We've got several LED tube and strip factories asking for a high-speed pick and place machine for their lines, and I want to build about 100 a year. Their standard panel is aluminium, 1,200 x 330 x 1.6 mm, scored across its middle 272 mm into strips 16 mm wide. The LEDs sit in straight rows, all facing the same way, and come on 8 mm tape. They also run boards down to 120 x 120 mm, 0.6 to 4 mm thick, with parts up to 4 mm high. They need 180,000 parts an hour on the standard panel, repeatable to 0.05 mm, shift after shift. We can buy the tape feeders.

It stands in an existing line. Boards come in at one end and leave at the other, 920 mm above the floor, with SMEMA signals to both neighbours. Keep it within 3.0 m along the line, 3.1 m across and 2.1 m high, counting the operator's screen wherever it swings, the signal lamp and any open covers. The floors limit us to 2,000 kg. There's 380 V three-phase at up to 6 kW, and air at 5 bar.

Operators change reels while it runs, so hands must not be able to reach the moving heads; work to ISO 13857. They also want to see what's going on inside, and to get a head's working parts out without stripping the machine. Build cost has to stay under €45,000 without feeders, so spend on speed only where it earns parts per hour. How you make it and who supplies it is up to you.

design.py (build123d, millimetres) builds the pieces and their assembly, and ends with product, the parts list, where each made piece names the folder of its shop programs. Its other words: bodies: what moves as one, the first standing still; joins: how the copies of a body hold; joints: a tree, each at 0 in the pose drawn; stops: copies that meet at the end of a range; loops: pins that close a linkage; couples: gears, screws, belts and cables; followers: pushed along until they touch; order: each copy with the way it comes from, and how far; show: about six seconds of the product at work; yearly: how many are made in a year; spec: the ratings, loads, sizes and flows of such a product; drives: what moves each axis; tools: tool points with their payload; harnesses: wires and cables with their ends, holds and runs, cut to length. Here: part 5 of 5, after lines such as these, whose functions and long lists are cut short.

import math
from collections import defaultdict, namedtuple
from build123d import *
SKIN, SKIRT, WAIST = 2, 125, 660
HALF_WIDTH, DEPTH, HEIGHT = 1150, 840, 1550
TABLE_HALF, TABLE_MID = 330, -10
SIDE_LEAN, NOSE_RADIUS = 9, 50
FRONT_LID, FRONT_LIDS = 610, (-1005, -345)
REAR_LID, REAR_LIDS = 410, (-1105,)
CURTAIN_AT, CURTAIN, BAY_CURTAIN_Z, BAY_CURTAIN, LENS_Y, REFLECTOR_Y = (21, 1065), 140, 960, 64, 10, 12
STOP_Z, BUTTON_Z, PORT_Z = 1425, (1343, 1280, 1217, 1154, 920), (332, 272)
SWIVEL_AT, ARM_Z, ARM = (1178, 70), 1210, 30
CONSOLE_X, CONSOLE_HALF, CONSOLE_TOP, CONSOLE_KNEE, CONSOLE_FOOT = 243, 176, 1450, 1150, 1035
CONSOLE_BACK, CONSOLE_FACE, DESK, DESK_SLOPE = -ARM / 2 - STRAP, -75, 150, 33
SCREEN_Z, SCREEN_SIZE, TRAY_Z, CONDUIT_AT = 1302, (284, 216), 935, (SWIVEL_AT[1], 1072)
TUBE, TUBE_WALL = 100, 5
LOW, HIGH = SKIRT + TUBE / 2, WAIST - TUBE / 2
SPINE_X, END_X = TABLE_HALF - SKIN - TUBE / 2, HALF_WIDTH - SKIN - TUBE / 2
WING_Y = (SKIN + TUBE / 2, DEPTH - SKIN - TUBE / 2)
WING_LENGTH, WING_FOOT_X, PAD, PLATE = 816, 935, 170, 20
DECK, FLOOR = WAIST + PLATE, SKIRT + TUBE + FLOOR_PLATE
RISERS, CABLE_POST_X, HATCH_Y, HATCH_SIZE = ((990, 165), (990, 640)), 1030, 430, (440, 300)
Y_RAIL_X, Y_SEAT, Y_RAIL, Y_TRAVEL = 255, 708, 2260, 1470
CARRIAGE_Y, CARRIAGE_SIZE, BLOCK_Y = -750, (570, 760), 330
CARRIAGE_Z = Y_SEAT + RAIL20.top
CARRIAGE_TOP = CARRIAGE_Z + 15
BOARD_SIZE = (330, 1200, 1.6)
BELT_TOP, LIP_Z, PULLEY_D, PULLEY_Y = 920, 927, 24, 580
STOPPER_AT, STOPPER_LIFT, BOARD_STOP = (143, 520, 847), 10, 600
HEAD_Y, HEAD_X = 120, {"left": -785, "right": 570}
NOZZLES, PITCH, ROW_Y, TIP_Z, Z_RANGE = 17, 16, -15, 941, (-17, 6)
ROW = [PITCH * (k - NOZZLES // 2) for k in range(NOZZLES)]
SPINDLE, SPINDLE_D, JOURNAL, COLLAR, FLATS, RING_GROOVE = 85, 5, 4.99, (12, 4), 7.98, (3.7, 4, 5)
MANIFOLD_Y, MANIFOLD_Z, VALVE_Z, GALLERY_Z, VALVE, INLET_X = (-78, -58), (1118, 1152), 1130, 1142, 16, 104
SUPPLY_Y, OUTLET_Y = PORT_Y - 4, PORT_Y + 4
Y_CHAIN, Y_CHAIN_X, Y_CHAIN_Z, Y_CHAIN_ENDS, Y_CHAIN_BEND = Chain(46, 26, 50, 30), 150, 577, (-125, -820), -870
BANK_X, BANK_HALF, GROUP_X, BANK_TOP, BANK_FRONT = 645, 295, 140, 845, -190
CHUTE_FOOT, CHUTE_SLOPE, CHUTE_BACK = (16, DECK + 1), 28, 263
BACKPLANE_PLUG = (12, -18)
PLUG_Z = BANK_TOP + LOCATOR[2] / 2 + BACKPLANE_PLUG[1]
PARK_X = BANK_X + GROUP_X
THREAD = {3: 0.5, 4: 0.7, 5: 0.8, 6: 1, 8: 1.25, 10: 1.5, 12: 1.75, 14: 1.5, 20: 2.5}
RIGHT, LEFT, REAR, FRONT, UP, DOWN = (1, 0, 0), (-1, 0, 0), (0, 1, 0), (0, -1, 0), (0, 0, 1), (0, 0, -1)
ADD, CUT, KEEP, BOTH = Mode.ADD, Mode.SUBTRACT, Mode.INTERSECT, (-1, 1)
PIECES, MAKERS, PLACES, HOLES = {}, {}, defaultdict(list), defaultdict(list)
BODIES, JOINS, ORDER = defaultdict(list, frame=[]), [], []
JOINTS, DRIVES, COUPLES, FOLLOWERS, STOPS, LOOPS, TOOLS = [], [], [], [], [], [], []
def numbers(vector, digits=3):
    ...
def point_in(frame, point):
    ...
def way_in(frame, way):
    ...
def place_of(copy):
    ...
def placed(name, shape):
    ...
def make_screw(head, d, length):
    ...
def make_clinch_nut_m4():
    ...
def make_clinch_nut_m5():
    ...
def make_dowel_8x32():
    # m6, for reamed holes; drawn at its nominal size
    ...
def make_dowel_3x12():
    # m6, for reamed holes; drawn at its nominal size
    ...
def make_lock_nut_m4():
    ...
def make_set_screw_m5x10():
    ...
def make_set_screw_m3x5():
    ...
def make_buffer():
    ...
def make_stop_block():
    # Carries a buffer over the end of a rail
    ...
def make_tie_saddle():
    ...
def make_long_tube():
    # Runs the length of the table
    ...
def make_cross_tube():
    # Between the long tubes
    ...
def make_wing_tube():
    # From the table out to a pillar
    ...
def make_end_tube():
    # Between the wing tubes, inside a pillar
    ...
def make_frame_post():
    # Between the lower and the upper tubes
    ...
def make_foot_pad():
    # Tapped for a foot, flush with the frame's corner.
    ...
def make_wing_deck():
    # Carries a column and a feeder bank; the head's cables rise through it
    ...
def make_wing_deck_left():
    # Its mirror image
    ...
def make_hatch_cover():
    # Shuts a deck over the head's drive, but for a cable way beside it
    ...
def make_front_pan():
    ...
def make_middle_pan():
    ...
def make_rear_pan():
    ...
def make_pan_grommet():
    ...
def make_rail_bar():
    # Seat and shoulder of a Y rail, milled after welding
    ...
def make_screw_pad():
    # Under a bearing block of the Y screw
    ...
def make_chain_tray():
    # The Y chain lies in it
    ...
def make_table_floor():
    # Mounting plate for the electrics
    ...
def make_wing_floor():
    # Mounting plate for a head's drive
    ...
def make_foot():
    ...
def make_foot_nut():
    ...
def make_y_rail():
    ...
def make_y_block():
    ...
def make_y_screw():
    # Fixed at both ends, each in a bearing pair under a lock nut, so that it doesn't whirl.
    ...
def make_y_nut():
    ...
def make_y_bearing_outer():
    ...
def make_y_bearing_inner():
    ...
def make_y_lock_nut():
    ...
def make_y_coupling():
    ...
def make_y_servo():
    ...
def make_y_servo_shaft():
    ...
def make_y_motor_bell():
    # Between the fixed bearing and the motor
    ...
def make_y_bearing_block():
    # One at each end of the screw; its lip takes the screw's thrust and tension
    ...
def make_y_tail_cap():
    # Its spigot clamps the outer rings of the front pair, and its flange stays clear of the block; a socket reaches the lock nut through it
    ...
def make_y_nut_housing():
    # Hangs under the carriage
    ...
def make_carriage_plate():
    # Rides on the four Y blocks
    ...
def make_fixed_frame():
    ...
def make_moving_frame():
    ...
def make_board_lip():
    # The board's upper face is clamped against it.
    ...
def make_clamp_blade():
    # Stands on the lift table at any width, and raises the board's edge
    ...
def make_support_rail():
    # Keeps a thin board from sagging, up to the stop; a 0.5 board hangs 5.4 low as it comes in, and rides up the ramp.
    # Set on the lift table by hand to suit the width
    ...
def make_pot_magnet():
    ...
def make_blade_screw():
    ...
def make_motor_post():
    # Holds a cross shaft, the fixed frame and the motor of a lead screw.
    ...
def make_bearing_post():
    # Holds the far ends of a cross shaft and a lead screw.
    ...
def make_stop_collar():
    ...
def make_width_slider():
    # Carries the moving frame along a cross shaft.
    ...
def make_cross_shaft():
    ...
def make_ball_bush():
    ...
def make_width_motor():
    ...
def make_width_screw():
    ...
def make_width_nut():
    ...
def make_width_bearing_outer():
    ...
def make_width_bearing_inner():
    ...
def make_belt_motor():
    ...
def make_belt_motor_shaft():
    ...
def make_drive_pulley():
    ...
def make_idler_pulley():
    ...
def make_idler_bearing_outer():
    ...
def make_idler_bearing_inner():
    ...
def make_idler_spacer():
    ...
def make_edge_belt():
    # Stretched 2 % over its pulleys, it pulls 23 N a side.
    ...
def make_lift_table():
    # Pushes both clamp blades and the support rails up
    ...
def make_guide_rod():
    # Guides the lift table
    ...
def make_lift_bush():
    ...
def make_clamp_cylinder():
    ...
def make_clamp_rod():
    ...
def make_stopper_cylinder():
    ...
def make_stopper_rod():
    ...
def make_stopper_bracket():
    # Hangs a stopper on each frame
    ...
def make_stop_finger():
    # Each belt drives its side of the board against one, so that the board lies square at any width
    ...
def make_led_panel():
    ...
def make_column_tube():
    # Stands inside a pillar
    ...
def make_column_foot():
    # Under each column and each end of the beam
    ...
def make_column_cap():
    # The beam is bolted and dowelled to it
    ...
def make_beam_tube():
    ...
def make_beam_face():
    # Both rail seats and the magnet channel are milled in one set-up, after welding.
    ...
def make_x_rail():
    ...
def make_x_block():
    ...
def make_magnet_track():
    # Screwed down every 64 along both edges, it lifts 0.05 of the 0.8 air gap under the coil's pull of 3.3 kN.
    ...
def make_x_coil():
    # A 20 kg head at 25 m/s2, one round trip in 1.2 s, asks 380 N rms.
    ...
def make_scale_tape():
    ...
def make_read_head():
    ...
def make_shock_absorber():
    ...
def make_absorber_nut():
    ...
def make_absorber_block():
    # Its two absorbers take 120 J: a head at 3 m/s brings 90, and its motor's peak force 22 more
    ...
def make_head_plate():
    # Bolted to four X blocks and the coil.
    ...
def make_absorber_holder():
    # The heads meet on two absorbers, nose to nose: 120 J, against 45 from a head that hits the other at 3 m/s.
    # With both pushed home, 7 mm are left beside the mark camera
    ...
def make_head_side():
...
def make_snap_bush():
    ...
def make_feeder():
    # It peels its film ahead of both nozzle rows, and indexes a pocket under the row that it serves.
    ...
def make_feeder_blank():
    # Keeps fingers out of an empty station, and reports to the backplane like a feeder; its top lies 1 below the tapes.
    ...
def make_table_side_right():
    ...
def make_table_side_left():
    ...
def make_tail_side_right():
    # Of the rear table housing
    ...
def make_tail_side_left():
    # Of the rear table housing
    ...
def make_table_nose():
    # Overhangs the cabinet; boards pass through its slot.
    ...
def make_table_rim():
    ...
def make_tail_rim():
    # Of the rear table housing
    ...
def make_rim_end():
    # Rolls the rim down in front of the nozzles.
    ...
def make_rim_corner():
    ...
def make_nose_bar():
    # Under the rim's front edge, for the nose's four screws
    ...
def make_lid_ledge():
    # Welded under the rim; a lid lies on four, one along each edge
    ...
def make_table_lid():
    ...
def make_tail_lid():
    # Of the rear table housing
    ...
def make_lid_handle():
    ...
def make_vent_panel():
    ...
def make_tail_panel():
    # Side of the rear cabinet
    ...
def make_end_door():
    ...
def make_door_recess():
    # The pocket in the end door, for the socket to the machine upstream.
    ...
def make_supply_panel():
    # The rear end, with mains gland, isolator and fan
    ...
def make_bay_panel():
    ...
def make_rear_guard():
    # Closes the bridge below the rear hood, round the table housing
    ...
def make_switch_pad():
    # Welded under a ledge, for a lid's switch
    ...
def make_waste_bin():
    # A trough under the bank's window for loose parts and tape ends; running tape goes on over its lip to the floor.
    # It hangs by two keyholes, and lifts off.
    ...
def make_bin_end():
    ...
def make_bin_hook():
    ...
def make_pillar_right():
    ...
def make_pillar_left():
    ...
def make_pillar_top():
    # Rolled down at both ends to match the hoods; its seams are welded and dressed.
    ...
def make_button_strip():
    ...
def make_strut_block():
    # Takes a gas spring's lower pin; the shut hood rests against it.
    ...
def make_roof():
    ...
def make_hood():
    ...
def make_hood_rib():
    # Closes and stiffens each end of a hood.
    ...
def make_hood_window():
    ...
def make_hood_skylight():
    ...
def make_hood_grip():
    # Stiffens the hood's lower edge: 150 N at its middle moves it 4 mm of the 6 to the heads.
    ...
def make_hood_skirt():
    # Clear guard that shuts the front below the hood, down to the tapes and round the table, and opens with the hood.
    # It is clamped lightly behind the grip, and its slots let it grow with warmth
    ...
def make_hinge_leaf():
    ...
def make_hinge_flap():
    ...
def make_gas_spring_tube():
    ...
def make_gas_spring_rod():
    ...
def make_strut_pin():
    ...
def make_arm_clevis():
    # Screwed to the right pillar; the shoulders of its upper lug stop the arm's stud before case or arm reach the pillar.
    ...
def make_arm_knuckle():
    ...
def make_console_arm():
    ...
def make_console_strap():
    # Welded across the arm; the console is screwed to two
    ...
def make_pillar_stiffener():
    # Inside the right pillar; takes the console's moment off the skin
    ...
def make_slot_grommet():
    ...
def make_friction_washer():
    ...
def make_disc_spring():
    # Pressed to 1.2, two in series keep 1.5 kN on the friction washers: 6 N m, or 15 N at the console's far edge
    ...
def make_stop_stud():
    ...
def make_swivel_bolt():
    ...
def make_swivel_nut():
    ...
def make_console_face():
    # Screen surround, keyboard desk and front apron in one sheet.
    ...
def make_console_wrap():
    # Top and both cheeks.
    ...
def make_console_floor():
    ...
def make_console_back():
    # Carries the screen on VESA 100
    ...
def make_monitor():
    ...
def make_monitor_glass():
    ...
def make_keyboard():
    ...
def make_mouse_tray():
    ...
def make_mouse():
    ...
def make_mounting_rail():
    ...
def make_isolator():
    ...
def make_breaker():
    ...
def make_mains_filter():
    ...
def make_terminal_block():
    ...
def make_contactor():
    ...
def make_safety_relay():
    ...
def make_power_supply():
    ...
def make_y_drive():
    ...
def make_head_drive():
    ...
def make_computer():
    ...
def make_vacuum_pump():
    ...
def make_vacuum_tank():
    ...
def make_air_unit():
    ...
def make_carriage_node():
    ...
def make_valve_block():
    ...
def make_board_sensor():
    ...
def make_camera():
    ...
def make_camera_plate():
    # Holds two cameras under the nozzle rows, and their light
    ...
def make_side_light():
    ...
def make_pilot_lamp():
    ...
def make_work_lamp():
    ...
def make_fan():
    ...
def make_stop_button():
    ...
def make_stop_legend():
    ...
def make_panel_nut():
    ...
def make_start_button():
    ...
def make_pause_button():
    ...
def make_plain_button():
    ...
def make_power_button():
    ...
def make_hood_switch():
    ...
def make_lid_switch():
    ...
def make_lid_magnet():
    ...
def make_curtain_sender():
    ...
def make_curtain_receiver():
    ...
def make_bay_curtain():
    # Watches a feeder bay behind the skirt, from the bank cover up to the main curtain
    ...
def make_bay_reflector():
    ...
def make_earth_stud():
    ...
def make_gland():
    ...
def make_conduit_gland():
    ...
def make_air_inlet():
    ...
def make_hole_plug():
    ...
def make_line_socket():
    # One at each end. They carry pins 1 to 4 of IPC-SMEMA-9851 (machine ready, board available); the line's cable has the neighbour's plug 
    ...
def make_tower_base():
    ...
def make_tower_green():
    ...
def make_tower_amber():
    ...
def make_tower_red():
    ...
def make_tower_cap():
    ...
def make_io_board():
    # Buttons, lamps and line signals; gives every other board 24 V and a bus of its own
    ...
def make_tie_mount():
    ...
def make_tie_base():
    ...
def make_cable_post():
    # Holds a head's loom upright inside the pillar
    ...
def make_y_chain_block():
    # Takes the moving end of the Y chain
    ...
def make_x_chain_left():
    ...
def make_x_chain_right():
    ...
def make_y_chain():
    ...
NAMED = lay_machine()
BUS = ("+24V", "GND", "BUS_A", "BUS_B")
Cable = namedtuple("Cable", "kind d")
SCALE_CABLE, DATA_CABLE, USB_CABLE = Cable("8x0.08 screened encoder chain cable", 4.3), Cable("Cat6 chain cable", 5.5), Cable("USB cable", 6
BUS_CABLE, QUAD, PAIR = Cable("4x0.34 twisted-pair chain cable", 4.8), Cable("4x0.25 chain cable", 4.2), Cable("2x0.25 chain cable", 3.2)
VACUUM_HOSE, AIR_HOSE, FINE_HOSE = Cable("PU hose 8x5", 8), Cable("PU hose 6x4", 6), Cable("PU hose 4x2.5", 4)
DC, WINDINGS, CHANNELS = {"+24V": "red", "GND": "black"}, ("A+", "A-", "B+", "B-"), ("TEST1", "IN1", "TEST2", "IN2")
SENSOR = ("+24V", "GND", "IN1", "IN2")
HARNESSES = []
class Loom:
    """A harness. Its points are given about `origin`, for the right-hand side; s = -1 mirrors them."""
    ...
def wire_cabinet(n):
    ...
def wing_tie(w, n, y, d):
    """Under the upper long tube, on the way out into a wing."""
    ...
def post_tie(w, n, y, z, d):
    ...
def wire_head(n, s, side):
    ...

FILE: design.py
def wire_nozzles(n, name):
    """Each hose has a barb fitting at both ends: M5 in the manifold, M3 in the spindle."""
    for k, (x, spindle) in enumerate(zip(ROW, n["spindles", name]), 1):
        w = Loom(f"{name} hose {k}", after=n["manifold", name], like="Nozzle hose" if x else "Middle nozzle hose")
        a, b = w.lead("port", n["manifold", name], (x, OUTLET_Y, MANIFOLD_Z[0]), DOWN, "fitting"), w.lead("spindle", spindle, (0, 0, SPINDLE), UP, "fitting")
        w.run(a, point_in(place_of(n["manifold", name]), (x, -40, 1080) if x else (6, -48, 1072)), b)  # the middle one passes under the screw
        w.cable(FINE_HOSE, a, b)


def wire_bank(n, s, side):
    w = Loom(f"Bank {side}", s)
    post, wing = post_tie(w, n, 78, 470, 9.5), wing_tie(w, n, 340, 13)
    hatch = w.tie(n["deck", s], (BANK_X - HATCH_SIZE[0] / 2, 350, WAIST + PLATE / 2), RIGHT, UP, 14, narrow=True)
    deck = w.tie(n["deck", s], (350, 275, DECK), UP, FRONT, 11.5)
    w.run(post, (205, 260, 510), wing, (400, 348, 580), hatch, (420, 355, 735), (365, 330, 720), deck, cover="ties")
    for camera, socket, y in zip(n["cameras", s], ("cam1", "cam2") if s < 0 else ("cam4", "cam3"), (HEAD_Y + ROW_Y, HEAD_Y - ROW_Y)):
        w.run(host := w.plug(n["pc"], socket), (150, 0, 440), post)
        w.run(deck, (332, y + 40, 700), end := w.plug(camera, "data"))
        w.cable(DATA_CABLE, host, end, 0.1)
    for name in ("inner", "outer", "light"):
        w.run(w.port(f"{side} {name}"), (125, 325, 470), wing)
    for name, g in zip(("inner", "outer"), BOTH):
        x = BANK_X + g * GROUP_X - s * BACKPLANE_PLUG[0]
        w.run(hatch, (500 + g * 55, 350, 790), (x - 15, 330, PLUG_Z - 6), (x, CHUTE_BACK + 20, PLUG_Z), (x, CHUTE_BACK - 20, PLUG_Z), end := w.header(n["backplane", s, s * g]))
        w.from_port(f"{side} {name}", BUS_CABLE, end, BUS)
    w.run(deck, (338, 230, 730), (338, 205, 880), end := w.lead("light", n["light", s], (8, -s * 42, 7), (0, -s, 0)))
    w.from_port(f"{side} light", PAIR, end)
    w.run(trigger := w.plug(n["drive", s], "trigger"), (540, 580, 500), (445, 370, 570), hatch)
    for k, (camera, y) in enumerate(zip(n["cameras", s], (HEAD_Y + ROW_Y, HEAD_Y - ROW_Y))):
        w.run(deck, (322, y + 50, 705), end := w.lead(f"trigger {k + 1}", camera, (11, -s * 11, 0), DOWN))
        w.cable(PAIR, trigger, end, 0.01, (f"TRIGGER{k + 1}", "GND"), first=1 + 2 * k)


def wire_pillar(n, s, side):
    w, d, riser, wall = Loom(f"Pillar {side}", s), 16.5 if s > 0 else 11.5, RISERS[0][1], HALF_WIDTH - SKIN
    wing = wing_tie(w, n, 210, d)
    under = [w.tie(n["deck", s], (x, riser, WAIST), DOWN, RIGHT, d) for x in (560, 860)]
    low, middle, high = (w.tie(n["pillar", s], (wall, riser, z), LEFT, UP, d) for z in (840, 1080, 1270))
    w.run(w.port(f"{side} buttons"), (120, 240, 470), wing, *under, (985, riser, 665), (1090, riser, 745), low, middle, high, cover="ties")
    for k, (button, z) in enumerate(zip(n["buttons", s], BUTTON_Z)):
        w.run(high if z > 1300 else middle if z > 1100 else low, (1095, 115, z - 8), end := w.lead(f"button {k + 1}", button, (0, 0, -34), DOWN))
        w.from_port(f"{side} buttons", PAIR, end, pair=k)
    w.run(relay := w.plug(n["relay"], side), (60 + s * 50, 460, 440), (170, 250, 520), wing)
    w.run(high, (1095, 145, 1400), stop := w.plug(n["stop", s], "contacts"))
    w.cable(QUAD, relay, stop, 0.05, CHANNELS)
    w.run(relay := w.plug(n["relay"], "receiver" if s > 0 else "sender"), (70 + s * 110, 460, 445), (175, 255, 520), wing)
    w.run(low, (1100, 160, 960), (1005, 140, 1040), (979, 95, CURTAIN_AT[1]), lead := w.lead("curtain", n["curtain", s], (15, 0, 6.5), RIGHT))
    w.cable(QUAD if s > 0 else PAIR, relay, lead, 0.09, SENSOR[:3 + s])
    w.run(relay := w.plug(n["relay"], f"{side}_bay"), (70 + s * 110, 490, 460), (175, 255, 520), wing)
    w.run(low, (1110, 165, 915), (1010, 140, 955), (979, 95, BAY_CURTAIN_Z), lead := w.lead("bay curtain", n["bay curtain", s], (15, 0, 6.5), RIGHT))
    w.cable(QUAD, relay, lead, 0.09, SENSOR)
    if s < 0:
        return
    ahead, back = (w.tie(n["pillar", s], (wall, y, 1400), LEFT, REAR, 8) for y in (270, 600))
    w.run(high, (wall - 10, 190, 1375), ahead, back)
    for end, switch, tie, via, e in zip(("front", "rear"), n["hood switches"], (middle, back), ([(1080, 160, 1160), (995, 125, 1155)], [(1110, 680, 1330), (995, 710, 1170)]), (1, -1)):
        w.run(relay := w.plug(n["relay"], end), (140, 460, 440), (180, 250, 520), wing)
        w.run(tie, *via, lead := w.lead(f"{end} switch", switch, (e * 18, 0, 5), (e, 0, 0)))
        w.cable(QUAD, relay, lead, 0.05, SENSOR)
    for name in ("tower", "lamp"):
        w.run(w.port(name), (100, 240, 470), wing)
    w.run(ahead, (1100, 345, 1410), end := w.lead("tower", n["tower"], (0, 0, 0), DOWN, "M12 4"))
    w.from_port("tower", QUAD, end)
    roof = [w.tie(n["roof"], (x, y, HEIGHT - SKIN), DOWN, LEFT, PAIR.d) for x, y in ((850, 470), (600, DEPTH / 2))]
    w.run(ahead, (1100, 430, 1420), (985, 470, 1452), *roof, end := w.lead("lamp", n["lamp"], (450, 0, 12), RIGHT))
    w.from_port("lamp", PAIR, end)
    w.run(host := w.plug(n["pc"], "screen"), (20, -30, 470), (150, 170, 525), wing)
    gland = w.hold((HALF_WIDTH, *CONDUIT_AT), RIGHT, by=n["pillar gland"])
    w.run(low, (1095, 125, 950), (1075, 80, 1040), gland)
    w.origin = Vector(SWIVEL_AT[0] + CONSOLE_X, SWIVEL_AT[1], CONDUIT_AT[1] - 10)
    console = w.tie(n["console back"], (-50, CONSOLE_BACK, 0), REAR, RIGHT, 13)
    w.run(gland, (-160, 10, -25), console, cover="conduit 10")
    w.run(console, (25, -17, 0), (80, -48, 15), screen := w.plug(n["monitor"], "host"))
    w.entry["ends"][screen]["after"] = n["monitor"]
    w.cable(USB_CABLE, host, screen, 3)
    w = Loom("Keyboard lead", origin=w.origin, after="@screen")
    w.run(a := w.lead("keyboard", n["keyboard"], (-100, 30, 0), DOWN), (-85, -92, 22), (-35, -65, 28), b := w.plug(n["monitor"], "keys"))
    w.cable(Cable("USB cable", 3.5), a, b, 0.1)


def wire_safety(n):
    w, lean = Loom("Lid switches", after="@tail shell"), math.radians(SIDE_LEAN)

    def wall_tie(name, y, z, along, d):
        x = TABLE_HALF - (z - WAIST) * math.tan(lean) - SKIN / math.cos(lean)
        return w.tie(n["right side", name], (x, y, z), (-math.cos(lean), 0, -math.sin(lean)), along, d)

    upper = [wall_tie("Table", y, 905, REAR, d) for y, d in ((-820, QUAD.d), (-500, QUAD.d), (-170, 7.2))]
    sill = [w.tie(n["long", 1, HIGH], (SPINE_X + 32, y, WAIST), UP, REAR, d, narrow=True) for y, d in ((130, 7.2), (400, 7.2), (670, QUAD.d))]
    hatch, wing = w.tie(n["deck", 1], (BANK_X - HATCH_SIZE[0] / 2, 530, WAIST + PLATE / 2), RIGHT, UP, 9, narrow=True), wing_tie(w, n, 530, 9)
    switches = [w.lead(f"lid {k}", n["lid switch", y], (18, 0, 5), RIGHT) for k, y in enumerate(FRONT_LIDS + REAR_LIDS, 1)]
    w.run(switches[0], (235, -910, 935), *upper, wall_tie("Table", -70, 780, DOWN, 7.2), (308, -30, 690), sill[0], sill[1], (335, 490, 712), (405, 530, 730), hatch)
    w.run(switches[1], (235, -255, 935), upper[2])
    w.run(switches[2], (235, 1000, 935), wall_tie("Tail", 915, 905, FRONT, QUAD.d), wall_tie("Tail", 835, 780, DOWN, QUAD.d), (309, 795, 690), sill[2], (335, 575, 712), (405, 535, 728), hatch)
    w.run(hatch, (400, 530, 580), wing)
    for k, switch in enumerate(switches, 1):
        w.run(wing, (150, 545, 520), relay := w.plug(n["relay"], f"lid{k}"))
        w.cable(QUAD, relay, switch, 0.02, CHANNELS)

    w = Loom("Stop signal")
    ties = [w.tie(n["floor", 0], (165, y, FLOOR), UP, FRONT, QUAD.d) for y in (370, 110)]
    w.run(a := w.plug(n["relay"], "signal"), (162, 505, 440), (165, 455, 300), *ties, (160, 35, 340), (60, -100, 425), b := w.plug(n["pc"], "safety"))
    w.cable(QUAD, a, b, 0.02, ("STOPPING", "GND", "RESET", "+24V"))

    w = Loom("Console bond", origin=(*SWIVEL_AT, 0))  # leads static off the painted console
    w.run(w.lead("arm", n["arm earth"], (0, 0, 2), RIGHT, "ring M5"), (72, 0, 1160), (68, -8, 1115), w.lead("case", n["console earth"], (0, 0, 2), LEFT, "ring M5"))
    for end in w.entry["ends"].values():
        end["row"] = way_in(place_of(end["on"]), UP)
    w.entry["ends"]["case"]["after"] = n["console earth"]
    w.entry["wires"] = [["ESD", "arm.1", "case.1", "2.5 mm2 blue"]]

    for name, unit, spot, out, stud, way, via in (("Frame earth", n["mains"], (-30, 0, 55), UP, n["frame earth"], RIGHT, (-175, 915, 300)),
                                                  ("Panel earth", n["isolator"], (28, 0, -35), RIGHT, n["panel earth"], RIGHT, (-22, 1203, 470))):
        w = Loom(name, after=stud)
        w.run(w.lead("terminal", unit, spot, out, "ferrule"), via, w.lead("stud", stud, (0, 0, 2), way, "ring M5"))
        w.entry["ends"]["stud"]["row"] = way_in(place_of(stud), UP)
        w.entry["wires"] = [["PE", "terminal.1", "stud.1", "2.5 mm2 green-yellow"]]


def wire_carriage(n):
    w, plate, z = Loom("Carriage feed"), n["carriage"], CARRIAGE_TOP
    cross = w.tie(n["cross", WING_Y[0], HIGH], (Y_CHAIN_X, WING_Y[0], HIGH - TUBE / 2), DOWN, FRONT, 9.5)
    entry, leave = w.strap(n["tray saddle"], 9.5), w.strap(n["Y saddle"], 9.5)
    window = w.tie(plate, (Y_CHAIN_X + 60, CARRIAGE_Y + 15, CARRIAGE_Z + 7.5), LEFT, UP, 9.5)
    w.run(air := w.plug(n["air"], "outlet"), (520, 150, 400), wing_tie(w, n, 160, AIR_HOSE.d), (175, 135, 550), cross)
    w.run(w.port("carriage"), (60, 230, 470), (140, 130, 545), cross, (Y_CHAIN_X, -10, 551), (Y_CHAIN_X, -55, 575), entry)
    w.chain(entry, leave, Y_CHAIN, (0, Y_CHAIN_BEND, 0))
    w.origin = Vector(0, CARRIAGE_Y, 0)
    w.run(leave, (175, 5, 700), window, (222, -25, 835), valves := w.plug(n["valves"], "air"))
    w.run(window, (220, 35, 855), node := w.plug(n["node"], "bus"))
    w.cable(AIR_HOSE, air, valves)
    w.from_port("carriage", BUS_CABLE, node, BUS)

    w = Loom("Valve lead", origin=w.origin)
    w.run(a := w.plug(n["node"], "valves"), (262, 45, 880), (262, -65, 880), b := w.plug(n["valves"], "coils"))
    w.cable(QUAD, a, b, 0.05, ("+24V", "CLAMP", "+24V", "STOPPER"))

    w = Loom("Conveyor", origin=w.origin)
    near, far = (w.tie(plate, (x, 112, z), UP, LEFT, 12) for x in (130, -170))
    front, rear = (w.tie(plate, (-255, y, z), UP, (0, y / abs(y), 0), 9) for y in (-240, 240))
    moving = w.tie(plate, (90, 360, z), UP, REAR, QUAD.d)
    w.run(near, w.tie(plate, (-20, 112, z), UP, LEFT, 12), far, (-245, 70, z + 10), w.tie(plate, (-255, -40, z), UP, FRONT, 9), front, cover="ties")
    w.run(far, (-245, 150, z + 10), rear, cover="ties")
    w.run(near, (88, 150, z + 9), moving)
    sensor = ("+24V", "GND", "TEACH", "SEEN")
    for socket, unit, spot, out, nets, tie, *via in (
            ("width_front", n["width motors"][0], (21, 0, -30), RIGHT, WINDINGS, front, (-258, -275, 785), (-235, -265, 830)),
            ("width_rear", n["width motors"][1], (21, 0, -30), RIGHT, WINDINGS, rear, (-258, 275, 785), (-235, 265, 830)),
            ("entry", n["sensors"][0], (27, 0, -12), DOWN, sensor, front, (-245, -380, 780), (-160, -465, 815)),
            ("arrival", n["sensors"][1], (27, 0, -12), DOWN, sensor, rear, (-245, 380, 780), (-160, 455, 815)),
            ("fixed", n["belt motor", -1], (21, 0, -30), RIGHT, WINDINGS, rear, (-250, 370, 795), (-215, 470, 890)),
            ("moving", n["belt motor", 1], (21, 0, -30), RIGHT, WINDINGS, moving, (95, 470, 775), (180, 490, 830), (205, 505, 885))):
        end = w.plug(n["node"], socket)
        y = w.entry["ends"][end]["at"][1] - CARRIAGE_Y
        w.run(end, (225, y, 855), (185, (y + 112) / 2, 785), near)
        w.run(tie, *via, w.lead(socket, unit, spot, out))
        w.cable(QUAD, end, socket, 1.5 if nets is WINDINGS else 0.03, nets)

    w = Loom("Cylinder hoses", origin=w.origin)
    start, middle = w.tie(plate, (140, -70, z), UP, LEFT, 9.6), w.tie(plate, (45, -10, z), UP, REAR, 8.3)
    onward = [w.tie(plate, spot, UP, REAR, FINE_HOSE.d) for spot in ((-40, 70, z), (-110, 358, z), (28, 358, z))]
    w.run(start, (65, -55, z + 10), middle)
    for socket, unit, spot, out, *via in (("front", n["clamp cylinders"][0][0], (0, 19.75, 10), REAR, start, (25, -80, z + 10)),
                                          ("rear", n["clamp cylinders"][1][0], (0, -19.75, 28), FRONT, middle),
                                          ("stopper", n["stopper", -1][0], (0, -14.5, 10), FRONT, middle, (5, 30, z + 10), onward[0], (-45, 115, z + 28), (-90, 240, z + 15), onward[1]),
                                          ("second", n["stopper", 1][0], (0, -14.5, 10), FRONT, middle, (50, 110, z + 28), (40, 240, z + 15), onward[2])):
        end = w.plug(n["valves"], socket)
        w.run(end, (230, w.entry["ends"][end]["at"][1] - CARRIAGE_Y, 818), (190, -80, 775), start)
        w.run(*via, w.lead(socket, unit, spot, out, "fitting"))
        w.cable(FINE_HOSE, end, socket)


# Supply: 380 V 3P+N+PE, 9 A: cord, isolator, C10 breaker, filter, first terminal block.
#   The frame and the panel that carries the isolator each have an earth stud and wire; the other covers are bonded by their screws, on masked spots.
#   Always on: vacuum pump 1.4 A; 24 V supply 2.4 A.
#   Through contactors K1 and K2 in series: Y drive 1.5 A; two head drives, 2 A each.
# Safety relay: stop buttons, hood switches and three light curtains (Pillar), three lid switches (Lid switches). It has the computer brake all axes (Stop signal),
#   which takes 0.06 s at peak force, and opens K1 and K2 after 0.2 s; the Z brakes then fall in. The reset buttons reach it through the computer.
#   Its contact cuts the carriage's 24 V (Conveyor stop): width and belt motors die, and the valves vent clamp and stoppers.
#   Hands are kept from the heads by the front hood's skirt, the bank covers, the fillers and the feeder blanks (ISO 13857); the hood's switch interlocks the skirt.
#   The curtains lie behind the skirt as a second line: they trip if it is pushed in, before it can meet a head.
# Y drive: Y servo and its encoder, 2.8 A (Y motor cable).
# Each head drive: X coil 4.4 A, read head, two Z servos with brake and encoder, 1.6 A each (Head); it fires two cameras from the X scale as each nozzle passes (Bank).
# 24 V, 20 A: computer 3.2 A (screen by USB-C, five cameras by PoE, drives by EtherCAT); safety relay, its sensors and the contactor coils 0.9 A; IO board 10.7 A.
# IO board, each port fused: four valve boards 0.45 A and pilot lamps (Head); four backplanes 1.4 A and side lights (Bank);
#   buttons, tower and work lamp (Pillar); fan and downstream socket (Fan lead); upstream socket and vacuum sensor (Line signals); carriage node 2 A (Carriage feed).
#   The computer, the node and each of the eight boards have an RS-485 pair of their own, terminated at both ends: 18 nodes on the fullest.
# Carriage node: two width and two belt steppers 1.5 A, two board sensors (Conveyor); clamp and stopper valves (Valve lead).
def wire_machine(n):
    wire_cabinet(n)
    wire_carriage(n)
    wire_safety(n)
    for s, side in zip(BOTH, HEAD_X):
        wire_head(n, s, side)
        wire_bank(n, s, side)
        wire_pillar(n, s, side)
        for row in ("front", "rear"):
            wire_nozzles(n, f"Z {side} {row}")


wire_machine(NAMED)

def with_threads(name):
    """A bought unit's entry, with the tapped holes that screws go into."""
    entry = PIECES[name]
    tapped = [{"male": False, "d": h.d, "pitch": THREAD[h.d], "from": h.mouth, "to": numbers(Vector(h.mouth) + Vector(h.way) * h.depth)} for h in HOLES[name] if h.kind == "tap"]
    return {**entry, "threads": entry.get("threads", []) + tapped} if tapped and ("grams" in entry or name == "Spindle") else entry


if __name__ == "__main__":
    assembly = Compound(children=[
        *placed("Clinch nut M4", make_clinch_nut_m4()),  # Clinch nut M4
        *placed("Clinch nut M5", make_clinch_nut_m5()),  # Clinch nut M5
        *placed("Dowel 8x32", make_dowel_8x32()),  # Dowel 8x32
        *placed("Dowel 3x12", make_dowel_3x12()),  # Dowel 3x12
        *placed("Lock nut M4", make_lock_nut_m4()),  # Lock nut M4
        *placed("Set screw M5x10", make_set_screw_m5x10()),  # Set screw M5x10
        *placed("Set screw M3x5", make_set_screw_m3x5()),  # Set screw M3x5
        *placed("Buffer", make_buffer()),  # Buffer
        *placed("Stop block", make_stop_block()),  # Stop block
        *placed("Tie saddle", make_tie_saddle()),  # Tie saddle
        *placed("Long tube", make_long_tube()),  # Long tube
        *placed("Cross tube", make_cross_tube()),  # Cross tube
        *placed("Wing tube", make_wing_tube()),  # Wing tube
        *placed("End tube", make_end_tube()),  # End tube
        *placed("Frame post", make_frame_post()),  # Frame post
        *placed("Foot pad", make_foot_pad()),  # Foot pad
        *placed("Wing deck", make_wing_deck()),  # Wing deck
        *placed("Wing deck left", make_wing_deck_left()),  # Wing deck left
        *placed("Hatch cover", make_hatch_cover()),  # Hatch cover
        *placed("Front pan", make_front_pan()),  # Front pan
        *placed("Middle pan", make_middle_pan()),  # Middle pan
        *placed("Rear pan", make_rear_pan()),  # Rear pan
        *placed("Pan grommet", make_pan_grommet()),  # Pan grommet
        *placed("Rail bar", make_rail_bar()),  # Rail bar
        *placed("Screw pad", make_screw_pad()),  # Screw pad
        *placed("Chain tray", make_chain_tray()),  # Chain tray
        *placed("Table floor", make_table_floor()),  # Table floor
        *placed("Wing floor", make_wing_floor()),  # Wing floor
        *placed("Foot", make_foot()),  # Foot
        *placed("Foot nut", make_foot_nut()),  # Foot nut
        *placed("Y rail", make_y_rail()),  # Y rail
        *placed("Y block", make_y_block()),  # Y block
        *placed("Y screw", make_y_screw()),  # Y screw
        *placed("Y nut", make_y_nut()),  # Y nut
        *placed("Y bearing outer", make_y_bearing_outer()),  # Y bearing outer
        *placed("Y bearing inner", make_y_bearing_inner()),  # Y bearing inner
        *placed("Y lock nut", make_y_lock_nut()),  # Y lock nut
        *placed("Y coupling", make_y_coupling()),  # Y coupling
        *placed("Y servo", make_y_servo()),  # Y servo
        *placed("Y servo shaft", make_y_servo_shaft()),  # Y servo shaft
        *placed("Y motor bell", make_y_motor_bell()),  # Y motor bell
        *placed("Y bearing block", make_y_bearing_block()),  # Y bearing block
        *placed("Y tail cap", make_y_tail_cap()),  # Y tail cap
        *placed("Y nut housing", make_y_nut_housing()),  # Y nut housing
        *placed("Carriage plate", make_carriage_plate()),  # Carriage plate
        *placed("Fixed frame", make_fixed_frame()),  # Fixed frame
        *placed("Moving frame", make_moving_frame()),  # Moving frame
        *placed("Board lip", make_board_lip()),  # Board lip
        *placed("Clamp blade", make_clamp_blade()),  # Clamp blade
        *placed("Support rail", make_support_rail()),  # Support rail
        *placed("Pot magnet", make_pot_magnet()),  # Pot magnet
        *placed("Blade screw", make_blade_screw()),  # Blade screw
        *placed("Motor post", make_motor_post()),  # Motor post
        *placed("Bearing post", make_bearing_post()),  # Bearing post
        *placed("Stop collar", make_stop_collar()),  # Stop collar
        *placed("Width slider", make_width_slider()),  # Width slider
        *placed("Cross shaft", make_cross_shaft()),  # Cross shaft
        *placed("Ball bush", make_ball_bush()),  # Ball bush
        *placed("Width motor", make_width_motor()),  # Width motor
        *placed("Width screw", make_width_screw()),  # Width screw
        *placed("Width nut", make_width_nut()),  # Width nut
        *placed("Width bearing outer", make_width_bearing_outer()),  # Width bearing outer
        *placed("Width bearing inner", make_width_bearing_inner()),  # Width bearing inner
        *placed("Belt motor", make_belt_motor()),  # Belt motor
        *placed("Belt motor shaft", make_belt_motor_shaft()),  # Belt motor shaft
        *placed("Drive pulley", make_drive_pulley()),  # Drive pulley
        *placed("Idler pulley", make_idler_pulley()),  # Idler pulley
        *placed("Idler bearing outer", make_idler_bearing_outer()),  # Idler bearing outer
        *placed("Idler bearing inner", make_idler_bearing_inner()),  # Idler bearing inner
        *placed("Idler spacer", make_idler_spacer()),  # Idler spacer
        *placed("Edge belt", make_edge_belt()),  # Edge belt
        *placed("Lift table", make_lift_table()),  # Lift table
        *placed("Guide rod", make_guide_rod()),  # Guide rod
        *placed("Lift bush", make_lift_bush()),  # Lift bush
        *placed("Clamp cylinder", make_clamp_cylinder()),  # Clamp cylinder
        *placed("Clamp rod", make_clamp_rod()),  # Clamp rod
        *placed("Stopper cylinder", make_stopper_cylinder()),  # Stopper cylinder
        *placed("Stopper rod", make_stopper_rod()),  # Stopper rod
        *placed("Stopper bracket", make_stopper_bracket()),  # Stopper bracket
        *placed("Stop finger", make_stop_finger()),  # Stop finger
        *placed("LED panel", make_led_panel()),  # LED panel
        *placed("Column tube", make_column_tube()),  # Column tube
        *placed("Column foot", make_column_foot()),  # Column foot
        *placed("Column cap", make_column_cap()),  # Column cap
        *placed("Beam tube", make_beam_tube()),  # Beam tube
        *placed("Beam face", make_beam_face()),  # Beam face
        *placed("X rail", make_x_rail()),  # X rail
        *placed("X block", make_x_block()),  # X block
        *placed("Magnet track", make_magnet_track()),  # Magnet track
        *placed("X coil", make_x_coil()),  # X coil
        *placed("Scale tape", make_scale_tape()),  # Scale tape
        *placed("Read head", make_read_head()),  # Read head
        *placed("Shock absorber", make_shock_absorber()),  # Shock absorber
        *placed("Absorber nut", make_absorber_nut()),  # Absorber nut
        *placed("Absorber block", make_absorber_block()),  # Absorber block
        *placed("Head plate", make_head_plate()),  # Head plate
        *placed("Absorber holder", make_absorber_holder()),  # Absorber holder
        *placed("Head side", make_head_side()),  # Head side
        *placed("Head deck", make_head_deck()),  # Head deck
        *placed("Head cover", make_head_cover()),  # Head cover
        *placed("Chain mast", make_chain_mast()),  # Chain mast
        *placed("Module cheek", make_module_cheek()),  # Module cheek
        *placed("Z shim", make_z_shim()),  # Z shim
        *placed("Guide bar", make_guide_bar()),  # Guide bar
        *placed("Spindle bush", make_spindle_bush()),  # Spindle bush
        *placed("Spindle", make_spindle()),  # Spindle
        *placed("Nozzle", make_nozzle()),  # Nozzle
        *placed("Nozzle ring", make_nozzle_ring()),  # Nozzle ring
        *placed("Spindle spring", make_spindle_spring()),  # Spindle spring
        *placed("Module yoke", make_module_yoke()),  # Module yoke
        *placed("Manifold", make_manifold()),  # Manifold
        *placed("Port plug", make_port_plug()),  # Port plug
        *placed("Gallery plug", make_gallery_plug()),  # Gallery plug
        *placed("Inlet plug", make_inlet_plug()),  # Inlet plug
        *placed("Vacuum valve", make_vacuum_valve()),  # Vacuum valve
        *placed("Valve board spacer", make_valve_board_spacer()),  # Valve board spacer
        *placed("Valve board", make_valve_board()),  # Valve board
        *placed("Z rail", make_z_rail()),  # Z rail
        *placed("Z block", make_z_block()),  # Z block
        *placed("Z screw", make_z_screw()),  # Z screw
        *placed("Z nut", make_z_nut()),  # Z nut
        *placed("Z bearing outer", make_z_bearing_outer()),  # Z bearing outer
        *placed("Z bearing inner", make_z_bearing_inner()),  # Z bearing inner
        *placed("Z lock nut", make_z_lock_nut()),  # Z lock nut
        *placed("Z coupling", make_z_coupling()),  # Z coupling
        *placed("Z servo", make_z_servo()),  # Z servo
        *placed("Z servo shaft", make_z_servo_shaft()),  # Z servo shaft
        *placed("Z motor bell", make_z_motor_bell()),  # Z motor bell
        *placed("Bank upright", make_bank_upright()),  # Bank upright
        *placed("Bank plate", make_bank_plate()),  # Bank plate
        *placed("Locating block", make_locating_block()),  # Locating block
        *placed("Backplane", make_backplane()),  # Backplane
        *placed("Board spacer", make_board_spacer()),  # Board spacer
        *placed("Latch bar", make_latch_bar()),  # Latch bar
        *placed("Latch hanger", make_latch_hanger()),  # Latch hanger
        *placed("Latch stay", make_latch_stay()),  # Latch stay
        *placed("Bank fascia", make_bank_fascia()),  # Bank fascia
        *placed("Bank cover", make_bank_cover()),  # Bank cover
        *placed("Outer filler", make_outer_filler()),  # Outer filler
        *placed("Inner filler", make_inner_filler()),  # Inner filler
        *placed("Tape chute", make_tape_chute()),  # Tape chute
        *placed("Snap bush", make_snap_bush()),  # Snap bush
        *placed("Feeder", make_feeder()),  # Feeder
        *placed("Feeder blank", make_feeder_blank()),  # Feeder blank
        *placed("Table side right", make_table_side_right()),  # Table side right
        *placed("Table side left", make_table_side_left()),  # Table side left
        *placed("Tail side right", make_tail_side_right()),  # Tail side right
        *placed("Tail side left", make_tail_side_left()),  # Tail side left
        *placed("Table nose", make_table_nose()),  # Table nose
        *placed("Table rim", make_table_rim()),  # Table rim
        *placed("Tail rim", make_tail_rim()),  # Tail rim
        *placed("Rim end", make_rim_end()),  # Rim end
        *placed("Rim corner", make_rim_corner()),  # Rim corner
        *placed("Nose bar", make_nose_bar()),  # Nose bar
        *placed("Lid ledge", make_lid_ledge()),  # Lid ledge
        *placed("Table lid", make_table_lid()),  # Table lid
        *placed("Tail lid", make_tail_lid()),  # Tail lid
        *placed("Lid handle", make_lid_handle()),  # Lid handle
        *placed("Vent panel", make_vent_panel()),  # Vent panel
        *placed("Tail panel", make_tail_panel()),  # Tail panel
        *placed("End door", make_end_door()),  # End door
        *placed("Door recess", make_door_recess()),  # Door recess
        *placed("Supply panel", make_supply_panel()),  # Supply panel
        *placed("Bay panel", make_bay_panel()),  # Bay panel
        *placed("Rear guard", make_rear_guard()),  # Rear guard
        *placed("Switch pad", make_switch_pad()),  # Switch pad
        *placed("Waste bin", make_waste_bin()),  # Waste bin
        *placed("Bin end", make_bin_end()),  # Bin end
        *placed("Bin hook", make_bin_hook()),  # Bin hook
        *placed("Pillar right", make_pillar_right()),  # Pillar right
        *placed("Pillar left", make_pillar_left()),  # Pillar left
        *placed("Pillar top", make_pillar_top()),  # Pillar top
        *placed("Button strip", make_button_strip()),  # Button strip
        *placed("Strut block", make_strut_block()),  # Strut block
        *placed("Roof", make_roof()),  # Roof
        *placed("Hood", make_hood()),  # Hood
        *placed("Hood rib", make_hood_rib()),  # Hood rib
        *placed("Hood window", make_hood_window()),  # Hood window
        *placed("Hood skylight", make_hood_skylight()),  # Hood skylight
        *placed("Hood grip", make_hood_grip()),  # Hood grip
        *placed("Hood skirt", make_hood_skirt()),  # Hood skirt
        *placed("Hinge leaf", make_hinge_leaf()),  # Hinge leaf
        *placed("Hinge flap", make_hinge_flap()),  # Hinge flap
        *placed("Gas spring tube", make_gas_spring_tube()),  # Gas spring tube
        *placed("Gas spring rod", make_gas_spring_rod()),  # Gas spring rod
        *placed("Strut pin", make_strut_pin()),  # Strut pin
        *placed("Arm clevis", make_arm_clevis()),  # Arm clevis
        *placed("Arm knuckle", make_arm_knuckle()),  # Arm knuckle
        *placed("Console arm", make_console_arm()),  # Console arm
        *placed("Console strap", make_console_strap()),  # Console strap
        *placed("Pillar stiffener", make_pillar_stiffener()),  # Pillar stiffener
        *placed("Slot grommet", make_slot_grommet()),  # Slot grommet
        *placed("Friction washer", make_friction_washer()),  # Friction washer
        *placed("Disc spring", make_disc_spring()),  # Disc spring
        *placed("Stop stud", make_stop_stud()),  # Stop stud
        *placed("Swivel bolt", make_swivel_bolt()),  # Swivel bolt
        *placed("Swivel nut", make_swivel_nut()),  # Swivel nut
        *placed("Console face", make_console_face()),  # Console face
        *placed("Console wrap", make_console_wrap()),  # Console wrap
        *placed("Console floor", make_console_floor()),  # Console floor
        *placed("Console back", make_console_back()),  # Console back
        *placed("Monitor", make_monitor()),  # Monitor
        *placed("Monitor glass", make_monitor_glass()),  # Monitor glass
        *placed("Keyboard", make_keyboard()),  # Keyboard
        *placed("Mouse tray", make_mouse_tray()),  # Mouse tray
        *placed("Mouse", make_mouse()),  # Mouse
        *placed("Mounting rail", make_mounting_rail()),  # Mounting rail
        *placed("Isolator", make_isolator()),  # Isolator
        *placed("Breaker", make_breaker()),  # Breaker
        *placed("Mains filter", make_mains_filter()),  # Mains filter
        *placed("Terminal block", make_terminal_block()),  # Terminal block
        *placed("Contactor", make_contactor()),  # Contactor
        *placed("Safety relay", make_safety_relay()),  # Safety relay
        *placed("Power supply", make_power_supply()),  # Power supply
        *placed("Y drive", make_y_drive()),  # Y drive
        *placed("Head drive", make_head_drive()),  # Head drive
        *placed("Computer", make_computer()),  # Computer
        *placed("Vacuum pump", make_vacuum_pump()),  # Vacuum pump
        *placed("Vacuum tank", make_vacuum_tank()),  # Vacuum tank
        *placed("Air unit", make_air_unit()),  # Air unit
        *placed("Carriage node", make_carriage_node()),  # Carriage node
        *placed("Valve block", make_valve_block()),  # Valve block
        *placed("Board sensor", make_board_sensor()),  # Board sensor
        *placed("Camera", make_camera()),  # Camera
        *placed("Camera plate", make_camera_plate()),  # Camera plate
        *placed("Side light", make_side_light()),  # Side light
        *placed("Pilot lamp", make_pilot_lamp()),  # Pilot lamp
        *placed("Work lamp", make_work_lamp()),  # Work lamp
        *placed("Fan", make_fan()),  # Fan
        *placed("Stop button", make_stop_button()),  # Stop button
        *placed("Stop legend", make_stop_legend()),  # Stop legend
        *placed("Panel nut", make_panel_nut()),  # Panel nut
        *placed("Start button", make_start_button()),  # Start button
        *placed("Pause button", make_pause_button()),  # Pause button
        *placed("Plain button", make_plain_button()),  # Plain button
        *placed("Power button", make_power_button()),  # Power button
        *placed("Hood switch", make_hood_switch()),  # Hood switch
        *placed("Lid switch", make_lid_switch()),  # Lid switch
        *placed("Lid magnet", make_lid_magnet()),  # Lid magnet
        *placed("Curtain sender", make_curtain_sender()),  # Curtain sender
        *placed("Curtain receiver", make_curtain_receiver()),  # Curtain receiver
        *placed("Bay curtain", make_bay_curtain()),  # Bay curtain
        *placed("Bay reflector", make_bay_reflector()),  # Bay reflector
        *placed("Earth stud", make_earth_stud()),  # Earth stud
        *placed("Gland", make_gland()),  # Gland
        *placed("Conduit gland", make_conduit_gland()),  # Conduit gland
        *placed("Air inlet", make_air_inlet()),  # Air inlet
        *placed("Hole plug", make_hole_plug()),  # Hole plug
        *placed("Line socket", make_line_socket()),  # Line socket
        *placed("Tower base", make_tower_base()),  # Tower base
        *placed("Tower green", make_tower_green()),  # Tower green
        *placed("Tower amber", make_tower_amber()),  # Tower amber
        *placed("Tower red", make_tower_red()),  # Tower red
        *placed("Tower cap", make_tower_cap()),  # Tower cap
        *placed("IO board", make_io_board()),  # IO board
        *placed("Tie mount", make_tie_mount()),  # Tie mount
        *placed("Tie base", make_tie_base()),  # Tie base
        *placed("Cable post", make_cable_post()),  # Cable post
        *placed("Y chain block", make_y_chain_block()),  # Y chain block
        *placed("X chain left", make_x_chain_left()),  # X chain left
        *placed("X chain right", make_x_chain_right()),  # X chain right
        *placed("Y chain", make_y_chain()),  # Y chain
        *placed("Button screw M5x10", make_screw("Button", 5, 10)),  # Button screw M5x10
        *placed("Button screw M4x8", make_screw("Button", 4, 8)),  # Button screw M4x8
        *placed("Cap screw M3x12", make_screw("Cap", 3, 12)),  # Cap screw M3x12
        *placed("Cap screw M5x20", make_screw("Cap", 5, 20)),  # Cap screw M5x20
        *placed("Cap screw M8x60", make_screw("Cap", 8, 60)),  # Cap screw M8x60
        *placed("Cap screw M6x25", make_screw("Cap", 6, 25)),  # Cap screw M6x25
        *placed("Cap screw M6x100", make_screw("Cap", 6, 100)),  # Cap screw M6x100
        *placed("Cap screw M8x40", make_screw("Cap", 8, 40)),  # Cap screw M8x40
        *placed("Cap screw M4x60", make_screw("Cap", 4, 60)),  # Cap screw M4x60
        *placed("Button screw M6x16", make_screw("Button", 6, 16)),  # Button screw M6x16
        *placed("Cap screw M6x20", make_screw("Cap", 6, 20)),  # Cap screw M6x20
        *placed("Cap screw M3x10", make_screw("Cap", 3, 10)),  # Cap screw M3x10
        *placed("Cap screw M3x16", make_screw("Cap", 3, 16)),  # Cap screw M3x16
        *placed("Cap screw M5x16", make_screw("Cap", 5, 16)),  # Cap screw M5x16
        *placed("Button screw M3x8", make_screw("Button", 3, 8)),  # Button screw M3x8
        *placed("Cap screw M5x25", make_screw("Cap", 5, 25)),  # Cap screw M5x25
        *placed("Cap screw M4x12", make_screw("Cap", 4, 12)),  # Cap screw M4x12
        *placed("Cap screw M3x50", make_screw("Cap", 3, 50)),  # Cap screw M3x50
        *placed("Button screw M4x16", make_screw("Button", 4, 16)),  # Button screw M4x16
        *placed("Cap screw M5x40", make_screw("Cap", 5, 40)),  # Cap screw M5x40
        *placed("Button screw M4x10", make_screw("Button", 4, 10)),  # Button screw M4x10
        *placed("Cap screw M8x30", make_screw("Cap", 8, 30)),  # Cap screw M8x30
        *placed("Cap screw M8x35", make_screw("Cap", 8, 35)),  # Cap screw M8x35
        *placed("Cap screw M4x30", make_screw("Cap", 4, 30)),  # Cap screw M4x30
        *placed("Cap screw M4x25", make_screw("Cap", 4, 25)),  # Cap screw M4x25
        *placed("Cap screw M12x30", make_screw("Cap", 12, 30)),  # Cap screw M12x30
        *placed("Cap screw M5x12", make_screw("Cap", 5, 12)),  # Cap screw M5x12
        *placed("Cap screw M6x16", make_screw("Cap", 6, 16)),  # Cap screw M6x16
        *placed("Cap screw M4x16", make_screw("Cap", 4, 16)),  # Cap screw M4x16
        *placed("Cap screw M3x25", make_screw("Cap", 3, 25)),  # Cap screw M3x25
        *placed("Cap screw M3x45", make_screw("Cap", 3, 45)),  # Cap screw M3x45
        *placed("Button screw M8x30", make_screw("Button", 8, 30)),  # Button screw M8x30
        *placed("Cap screw M4x20", make_screw("Cap", 4, 20)),  # Cap screw M4x20
        *placed("Cap screw M5x35", make_screw("Cap", 5, 35)),  # Cap screw M5x35
        *placed("Cap screw M4x70", make_screw("Cap", 4, 70)),  # Cap screw M4x70
        *placed("Cap screw M8x65", make_screw("Cap", 8, 65)),  # Cap screw M8x65
        *placed("Button screw M4x12", make_screw("Button", 4, 12)),  # Button screw M4x12
        *placed("Button screw M5x12", make_screw("Button", 5, 12)),  # Button screw M5x12
        *placed("Button screw M5x16", make_screw("Button", 5, 16)),  # Button screw M5x16
        *placed("Cap screw M3x8", make_screw("Cap", 3, 8)),  # Cap screw M3x8
        *placed("Button screw M4x20", make_screw("Button", 4, 20)),  # Button screw M4x20
        *placed("Button screw M4x35", make_screw("Button", 4, 35)),  # Button screw M4x35
    ])

PICK = LIP_Z - TIP_Z
TOUCH = PICK + 0.8  # a nozzle on a part 0.8 high
product = {
    "name": "LED pick and place machine",
    "yearly": 100,
    "pieces": {name: with_threads(name) for name in PIECES},
    "bodies": BODIES,
    "joins": JOINS,
    "joints": JOINTS,
    "drives": DRIVES,
    "tools": TOOLS,
    "stops": STOPS,
    "loops": LOOPS,
    "couples": COUPLES,
    "followers": FOLLOWERS,
    "harnesses": HARNESSES,
    "order": ORDER,
    "show": [
        {"move": {"Y": 700, "X right": BANK_X - GROUP_X - HEAD_X["right"]}, "seconds": 1.4},
        {"move": {"Z left front": PICK, "Z right front": PICK}, "seconds": 0.2},
        {"move": {"Z left front": 0, "Z right front": 0}, "seconds": 0.2},
        {"move": {"X left": 2 * GROUP_X}, "seconds": 0.3},
        {"move": {"Z left rear": PICK}, "seconds": 0.2},
        {"move": {"Z left rear": 0}, "seconds": 0.2},
        {"move": {"X left": PARK_X}, "seconds": 0.4},
        {"move": {"Z left front": TOUCH, "Z left rear": TOUCH}, "seconds": 0.2},
        {"move": {"Z left front": 0, "Z left rear": 0}, "seconds": 0.2},
        {"move": {"X left": 0, "X right": -HEAD_X["right"], "Y": 760}, "seconds": 0.6},
        {"move": {"Z right front": TOUCH, "Z right rear": TOUCH}, "seconds": 0.2},
        {"move": {"Z right front": 0, "Z right rear": 0}, "seconds": 0.2},
        {"move": {"X right": 0, "Y": Y_TRAVEL}, "seconds": 1.4},
        {"move": {"clamp": BELT_TOP + BOARD_SIZE[2] - LIP_Z, "fixed stopper": -STOPPER_LIFT, "moving stopper": -STOPPER_LIFT}, "seconds": 0.3},
    ],
    "spec": {"size": [None, 2700, None], "grams": 1700000, "volts": 380, "watts": 6000,
             "flows": [{"of": "air", "bar": 0.8, "in": point_in(place_of("Nozzle-1"), (0, 0, 1)), "out": point_in(place_of("Spindle-1"), (0, 0, SPINDLE - 1)), "bore": 1}]},
}
